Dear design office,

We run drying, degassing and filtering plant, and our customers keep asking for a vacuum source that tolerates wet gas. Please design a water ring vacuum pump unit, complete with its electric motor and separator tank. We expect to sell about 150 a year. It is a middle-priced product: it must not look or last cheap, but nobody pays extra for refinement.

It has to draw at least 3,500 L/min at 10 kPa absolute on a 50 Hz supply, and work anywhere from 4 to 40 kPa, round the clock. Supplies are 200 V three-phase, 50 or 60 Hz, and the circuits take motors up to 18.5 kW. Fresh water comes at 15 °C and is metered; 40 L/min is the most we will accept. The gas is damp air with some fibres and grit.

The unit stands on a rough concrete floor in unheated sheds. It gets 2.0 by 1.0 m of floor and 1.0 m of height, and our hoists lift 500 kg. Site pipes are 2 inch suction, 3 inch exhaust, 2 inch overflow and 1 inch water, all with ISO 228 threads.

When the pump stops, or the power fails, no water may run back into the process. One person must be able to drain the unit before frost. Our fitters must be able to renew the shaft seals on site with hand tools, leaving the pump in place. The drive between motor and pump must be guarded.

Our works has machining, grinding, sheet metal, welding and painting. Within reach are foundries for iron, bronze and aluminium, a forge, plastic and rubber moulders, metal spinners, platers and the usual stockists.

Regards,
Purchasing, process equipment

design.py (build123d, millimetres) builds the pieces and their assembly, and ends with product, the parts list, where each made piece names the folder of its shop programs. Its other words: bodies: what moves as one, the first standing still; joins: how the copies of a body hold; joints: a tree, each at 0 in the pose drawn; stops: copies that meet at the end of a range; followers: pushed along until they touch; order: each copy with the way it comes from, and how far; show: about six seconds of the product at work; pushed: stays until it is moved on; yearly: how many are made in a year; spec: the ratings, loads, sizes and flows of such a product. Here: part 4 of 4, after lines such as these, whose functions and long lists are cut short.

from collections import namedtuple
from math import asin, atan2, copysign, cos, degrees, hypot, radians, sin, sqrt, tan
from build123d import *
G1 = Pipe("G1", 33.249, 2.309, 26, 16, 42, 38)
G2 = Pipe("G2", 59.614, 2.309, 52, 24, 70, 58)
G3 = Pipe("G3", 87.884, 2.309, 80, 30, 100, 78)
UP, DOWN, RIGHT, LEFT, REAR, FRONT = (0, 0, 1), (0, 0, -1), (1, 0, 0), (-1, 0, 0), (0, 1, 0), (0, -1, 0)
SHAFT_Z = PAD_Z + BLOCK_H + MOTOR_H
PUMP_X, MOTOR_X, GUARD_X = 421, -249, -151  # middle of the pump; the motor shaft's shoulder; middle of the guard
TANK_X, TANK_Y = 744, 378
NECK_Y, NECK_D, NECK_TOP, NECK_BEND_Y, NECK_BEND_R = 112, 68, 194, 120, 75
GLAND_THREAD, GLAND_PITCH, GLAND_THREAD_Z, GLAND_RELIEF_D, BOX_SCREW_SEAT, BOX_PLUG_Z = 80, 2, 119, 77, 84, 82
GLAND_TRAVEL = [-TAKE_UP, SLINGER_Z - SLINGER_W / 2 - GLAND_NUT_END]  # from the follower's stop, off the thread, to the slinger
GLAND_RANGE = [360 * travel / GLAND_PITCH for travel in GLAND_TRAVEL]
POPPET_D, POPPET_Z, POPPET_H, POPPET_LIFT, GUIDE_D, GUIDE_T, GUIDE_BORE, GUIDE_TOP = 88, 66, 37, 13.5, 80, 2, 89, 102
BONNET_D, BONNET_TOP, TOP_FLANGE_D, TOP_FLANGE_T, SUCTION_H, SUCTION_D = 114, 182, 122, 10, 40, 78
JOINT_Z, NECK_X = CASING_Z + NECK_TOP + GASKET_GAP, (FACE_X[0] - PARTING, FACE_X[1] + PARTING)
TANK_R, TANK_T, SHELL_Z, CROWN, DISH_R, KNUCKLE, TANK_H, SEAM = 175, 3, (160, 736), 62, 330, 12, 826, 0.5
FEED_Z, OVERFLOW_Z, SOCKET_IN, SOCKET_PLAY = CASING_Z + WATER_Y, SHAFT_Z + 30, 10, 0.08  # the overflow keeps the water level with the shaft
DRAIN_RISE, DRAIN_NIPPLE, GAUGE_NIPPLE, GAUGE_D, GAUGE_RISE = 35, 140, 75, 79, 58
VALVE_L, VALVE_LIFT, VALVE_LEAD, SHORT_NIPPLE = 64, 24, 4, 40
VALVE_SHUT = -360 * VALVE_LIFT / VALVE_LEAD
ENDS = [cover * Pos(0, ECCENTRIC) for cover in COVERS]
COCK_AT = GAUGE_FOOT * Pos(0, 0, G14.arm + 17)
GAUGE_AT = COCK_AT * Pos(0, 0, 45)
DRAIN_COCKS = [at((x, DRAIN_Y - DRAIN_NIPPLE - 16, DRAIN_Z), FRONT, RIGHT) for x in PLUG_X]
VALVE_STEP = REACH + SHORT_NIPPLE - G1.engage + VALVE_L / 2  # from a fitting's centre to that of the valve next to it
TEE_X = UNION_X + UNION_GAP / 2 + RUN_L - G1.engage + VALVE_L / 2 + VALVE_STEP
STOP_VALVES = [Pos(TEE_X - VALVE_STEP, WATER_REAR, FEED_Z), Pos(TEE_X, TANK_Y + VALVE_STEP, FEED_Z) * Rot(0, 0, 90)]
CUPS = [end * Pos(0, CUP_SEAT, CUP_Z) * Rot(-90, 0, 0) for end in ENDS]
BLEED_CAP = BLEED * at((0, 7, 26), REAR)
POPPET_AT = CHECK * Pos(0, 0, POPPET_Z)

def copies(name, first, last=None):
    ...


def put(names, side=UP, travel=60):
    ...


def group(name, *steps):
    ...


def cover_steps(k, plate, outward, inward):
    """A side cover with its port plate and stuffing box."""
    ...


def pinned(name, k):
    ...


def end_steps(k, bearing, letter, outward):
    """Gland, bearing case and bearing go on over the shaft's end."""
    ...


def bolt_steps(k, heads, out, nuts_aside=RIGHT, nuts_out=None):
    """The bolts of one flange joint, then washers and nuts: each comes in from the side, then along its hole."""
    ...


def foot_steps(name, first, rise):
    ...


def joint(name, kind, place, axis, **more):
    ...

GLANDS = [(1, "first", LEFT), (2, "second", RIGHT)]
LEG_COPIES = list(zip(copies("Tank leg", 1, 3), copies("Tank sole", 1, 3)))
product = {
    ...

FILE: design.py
    "bodies": {
        "frame": ["Bed-1"],
        "rotor": ["Shaft-1", "Motor shaft-1", "Motor hub-1", "Pump hub-1", "Coupling tyre-1", "Coupling key-1", "First key-1", "Second key-1", "First impeller-1", "Second impeller-1",
                  "Impeller spacer-1", "Nut lock-1", "Impeller nut-1", "Ball bearing inner-1", "Roller bearing inner-1", "Bearing nut A-1", "Bearing nut B-1",
                  "Pump hub screw-1", "Motor hub screw-1", *[copy for name in ("Hub nut", "Shim", "Slinger", "Bearing spacer", "Bearing shim", "Tab washer") for copy in copies(name, 1, 2)]],
        "poppet": ["Poppet-1", "Poppet seal-1", "Poppet guide-1", *copies("Guide screw", 1, 4)],
        "pointer": ["Gauge pointer-1"], "gauge cock": ["Gauge cock lever-1"], "first drain": ["Drain handle-1"], "second drain": ["Drain handle-2"],
        "metering valve": ["Handwheel-1"], "supply valve": ["Handwheel-2"], "bleed": ["Bleed cap-1"], "first grease cap": ["Grease cap-1"], "second grease cap": ["Grease cap-2"],
        **{f"{name} gland": [f"Gland nut-{k}", *copies("Gland screw", 2 * k - 1, 2 * k), *copies("Gland screw tip", 2 * k - 1, 2 * k)] for k, name, _ in GLANDS},
        **{f"{name} follower": [f"Gland follower-{k}"] for k, name, _ in GLANDS},
    },

    "joins": [
        *[[f"Guard half-{(k + 1) // 2}", f"Guard cheek-{k}", "weld"] for k in range(1, 5)], ["Guard half-2", "Guard strap-1", "weld"],  # all welds are MIG
        *[[copy, "Guard half-1", "press"] for copy in copies("Strap nut", 1, 2)],
        *[[f"Weld elbow-{k}", other, "weld"] for k in (1, 2) for other in (f"Weld flange-{k}", "Crossover pipe-1")], ["Weld flange-3", "Tank inlet-1", "weld"],
        *[["Tank shell-1", other, "weld"] for other in ("Top head-1", "Bottom head-1", "Tank inlet-1", "Overflow socket-1", "Tank socket-1", *copies("Tank leg", 1, 3))],
        ["Top head-1", "Exhaust socket-1", "weld"], ["Bottom head-1", "Tank socket-2", "weld"], *[[*pair, "weld"] for pair in LEG_COPIES],
        ["Dowel-1", "Side cover-1", "press"], ["Dowel-2", "Side cover-2", "press"], ["Dowel-3", "Intermediate plate A-1", "press"],  # m6 in H7, tapped in and then shut in
        *[[copy, f"{name} cylinder-1", "press"] for k, name in ((1, "First"), (2, "Second")) for copy in copies("Cylinder pin", 2 * k - 1, 2 * k)],
        *[[f"Union ring-{k}", f"Run nipple-{k}", "press"] for k in (1, 2)],
        *[[copy, "Shaft-1", "press"] for copy in ("Ball bearing inner-1", "Roller bearing inner-1", "Slinger-1", "Slinger-2")],
        ["Nameplate-1", "First cylinder-1", "glue"],
        ["Gauge dial-1", "Gauge-1", "press"],
    ],

    "joints": [
        joint("rotor", "hinge", Pos(PUMP_X, 0, SHAFT_Z), RIGHT),
        joint("poppet", "slide", POPPET_AT, UP, range=[0, POPPET_LIFT], holds_by="load"),
        # a gland nut's two set screws are slackened before it is turned, and all eight rings give to its follower, not just the first
        *[joint(f"{name} gland", "screw", ENDS[k - 1], outward, pitch=GLAND_PITCH, range=GLAND_RANGE, comes_out=True, holds_by=[f"Gland screw tip-{2 * k}", f"Stuffing box-{k}"])
          for k, name, outward in GLANDS],
        *[joint(f"{name} follower", "slide", ENDS[k - 1], outward, range=GLAND_TRAVEL, after={f"{name} gland": GLAND_RANGE[1]})
          for k, name, outward in GLANDS],  # for repacking, the slinger is slid along to the bearing case, and nut and follower after it: 42 is then open
        joint("pointer", "hinge", GAUGE_AT * Pos(0, 0, GAUGE_RISE), FRONT, range=[0, 270], holds_by="load"),
        joint("gauge cock", "hinge", COCK_AT, REAR, range=[-90, 0], holds_by=["Gauge cock-1", "Gauge cock lever-1"]),
        joint("bleed", "screw", BLEED_CAP, UP, pitch=1, range=[0, 1080], holds_by=["Bleed valve-1", "Bleed cap-1"]),
        *[joint(name, "screw", CUPS[k - 1], UP, pitch=2, range=[-630, 1980], comes_out=True, holds_by=[f"Grease cup-{k}", f"Grease cap-{k}"])
          for k, name in enumerate(("first grease cap", "second grease cap"), 1)],
        *[joint(name, "screw", DRAIN_COCKS[k - 1], FRONT, pitch=2, range=[0, 1440], holds_by=[f"Drain cock-{k}", f"Drain handle-{k}"])
          for k, name in enumerate(("first drain", "second drain"), 1)],
        *[joint(name, "screw", STOP_VALVES[k - 1], UP, pitch=VALVE_LEAD, range=[VALVE_SHUT, 0], holds_by=[f"Stop valve-{k}", f"Handwheel-{k}"])
          for k, name in enumerate(("metering valve", "supply valve"), 1)],
    ],
    "followers": [{"joint": f"{name} follower", "between": [f"Gland follower-{k}", f"Gland nut-{k}"], "pushed": True} for k, name, _ in GLANDS],
    "stops": [{"joint": "poppet", "at": 0, "between": ["Poppet-1", "Valve bowl-1"]}, {"joint": "poppet", "at": POPPET_LIFT, "between": ["Poppet seal-1", "Valve bonnet-1"]}],
    "order": [
        put("Bed"), put(copies("Motor stud", 1, 4)), put(copies("Motor block", 1, 4), UP, 100),
        group("motor", put(["Motor", "Motor shaft"]), put(["Motor hub", "Coupling tyre", "Pump hub"], RIGHT, 120), put("Motor hub screw"), put("Hub nut-2")),
        put("@motor", UP, 100), *foot_steps("Spring washer M12", 1, 34), *foot_steps("Motor nut", 1, 32),
        group("cover B", *cover_steps(2, "Port plate B", RIGHT, LEFT), put("Taper plug-5", RIGHT), put("Blind flange", RIGHT),
              put(copies("Spring washer M10", 7, 8), RIGHT), put(copies("Blind flange bolt", 1, 2), RIGHT)),
        group("shaft", put("Shaft"), put("Shim-1", RIGHT, 600), put("First key"), put("First impeller", RIGHT, 600), put("Impeller spacer", RIGHT, 450)),
        pinned("First cylinder", 1), pinned("Second cylinder", 2), group("dowelled plate", put("Intermediate plate A"), put("Dowel-3", RIGHT, 20)),
        group("pump", *cover_steps(1, "Port plate A", LEFT, RIGHT), put("Water flange", LEFT),
              put(copies("Spring washer M10", 5, 6), LEFT), put(copies("Water flange bolt", 1, 2), LEFT), put("Street elbow", LEFT),
              put("@shaft", RIGHT, 450), *[put(name, RIGHT, 600) for name in ("@first cylinder", "@dowelled plate", "Plate seal", "Intermediate plate B", "Shim-2")], put("Second key"),
              *[put(name, RIGHT, 400) for name in ("Second impeller", "Nut lock", "Impeller nut", "@second cylinder", "@cover B")], put(copies("Tie rod", 1, 8), RIGHT, 450),
              *[put(copies(name, 8 * k + 1, 8 * k + 8), side, 25) for k, side in enumerate((LEFT, RIGHT)) for name in ("Rod washer", "Rod nut")],
              *end_steps(1, "Ball bearing", "A", LEFT), *end_steps(2, "Roller bearing", "B", RIGHT), put("Coupling key"), put(copies("Drain elbow", 1, 2), DOWN)),
        put("@pump", RIGHT, 100), *foot_steps("Spring washer M12", 5, 5), *foot_steps("Foot bolt", 1, 36), put("Pump hub screw"), put("Hub nut-1"),
        group("rear guard", put("Guard half-1"), put(copies("Strap nut", 1, 2), DOWN, 20), put(copies("Guard cheek", 1, 2), FRONT, 140)), put("@rear guard", REAR, 200),
        group("front guard", put("Guard half-2"), put(copies("Guard cheek", 3, 4), REAR, 140), put("Guard strap")), put("@front guard", FRONT, 200),
        put(copies("Spring washer M8", 25, 28)), put(copies("Guard bolt", 1, 4)), put(copies("Strap screw", 1, 2)),
        put(copies("Plug ring", 1, 2)), put(copies("Filling plug", 1, 2)), put("Nameplate", (0, -1, 1)), put(["Bleed valve", "Bleed cap"], FRONT),
        put(copies("Drain nipple", 1, 2), FRONT, 200), put(copies("Drain socket", 1, 2), FRONT), *[put([f"Drain cock-{k}", f"Drain handle-{k}"], FRONT) for k in (1, 2)],
        put(copies("Pipe gasket", 1, 4)), put("Valve bowl"), *bolt_steps(1, DOWN, FRONT),
        group("poppet", put("Poppet"), put("Poppet seal"), put("Poppet guide"), put(copies("Guide screw", 1, 4))), put("@poppet", UP, 80),
        group("bonnet", put("Valve bonnet"), put("Bonnet seal", DOWN)), put("@bonnet"), put(copies("Spring washer M10", 1, 4)), put(copies("Bonnet bolt", 1, 4)),
        put("Filter"), put("Suction seal"), put("Suction flange"), put(copies("Spring washer M8", 21, 24)), put(copies("Suction bolt", 1, 4)),
        put("Gauge nipple", LEFT), put("Gauge elbow", LEFT), put(["Gauge cock", "Gauge cock lever"]), put("Reducer"), put(["Gauge", "Gauge dial", "Gauge pointer"]),
        put("Discharge elbow"), *bolt_steps(4, UP, REAR),
        group("crossover", put("Crossover pipe"), put(copies("Weld elbow", 1, 2), DOWN, 150), put(copies("Weld flange", 1, 2), DOWN)), put("@crossover", UP, 250),
        *bolt_steps(2, UP, REAR), *bolt_steps(3, UP, FRONT),
        put("Long nipple", REAR), put("Water elbow-1", REAR), put("Run nipple-1", RIGHT), group("union", put(["Union", *copies("Union ring", 1, 2)])), put("@union", RIGHT),
        group("supply", put("Tee"), put("Short nipple-2", REAR), put(["Stop valve-2", "Handwheel-2"], REAR)),
        group("tank", put("Tank shell"), put("Tank socket-1", LEFT), put("Overflow socket", REAR), put("Tank inlet", FRONT, 150), put("Weld flange-3", FRONT),
              put("Top head"), put("Exhaust socket"), put("Bottom head", DOWN), put("Tank socket-2", DOWN), put(copies("Tank leg", 1, 3), DOWN, 150), put(copies("Tank sole", 1, 3), DOWN),
              put("Tank plug", DOWN), put("Short nipple-3", LEFT), put("@supply", LEFT), put("Tee nipple", FRONT),
              put("Water elbow-2", FRONT), put("Short nipple-1", LEFT), put(["Stop valve-1", "Handwheel-1"], LEFT), put("Run nipple-2", LEFT), put("Pipe gasket-5", FRONT)),
        put("@tank", RIGHT, 600), *bolt_steps(5, FRONT, UP, UP, LEFT),
    ],
    "show": [{"move": {"gauge cock": -90, "metering valve": -720}, "seconds": 1.2}, {"move": {"rotor": 1440, "pointer": 260}, "seconds": 3.6, "steady": True},
             {"move": {"poppet": POPPET_LIFT}, "seconds": 0.5}, {"move": {"poppet": 0, "pointer": 0}, "seconds": 0.7}],
    "spec": {
        "size": [1728, 875, TANK_H], "grams": 453000, "volts": 200, "watts": 15000,
        "mates": [["Suction flange-1", G2.name], ["Exhaust socket-1", G3.name], ["Overflow socket-1", G2.name], ["Stop valve-2", G1.name]],
        # the air side works under vacuum, so its 1 bar presses from outside; the water runs at less
        "loads": [{"joint": "rotor", "newton_metres": 99}, {"in": "First cylinder-1", "bar": 1}],
        "flows": [{"of": "air", "bar": 1, "in": [NECK_X[0], -NECK_Y, JOINT_Z + BONNET_TOP + SUCTION_H - 5], "out": [TANK_X, TANK_Y, TANK_H - 5], "open": {"poppet": 0}, "shut": {"poppet": POPPET_LIFT}},
                  {"of": "water", "bar": 1, "in": [TEE_X, TANK_Y + VALVE_STEP + VALVE_L / 2 - 5, FEED_Z], "out": [TANK_X, TANK_Y + TANK_R + 20, OVERFLOW_Z],
                   "open": {"supply valve": 0}, "shut": {"supply valve": VALVE_SHUT}}],
    },
}
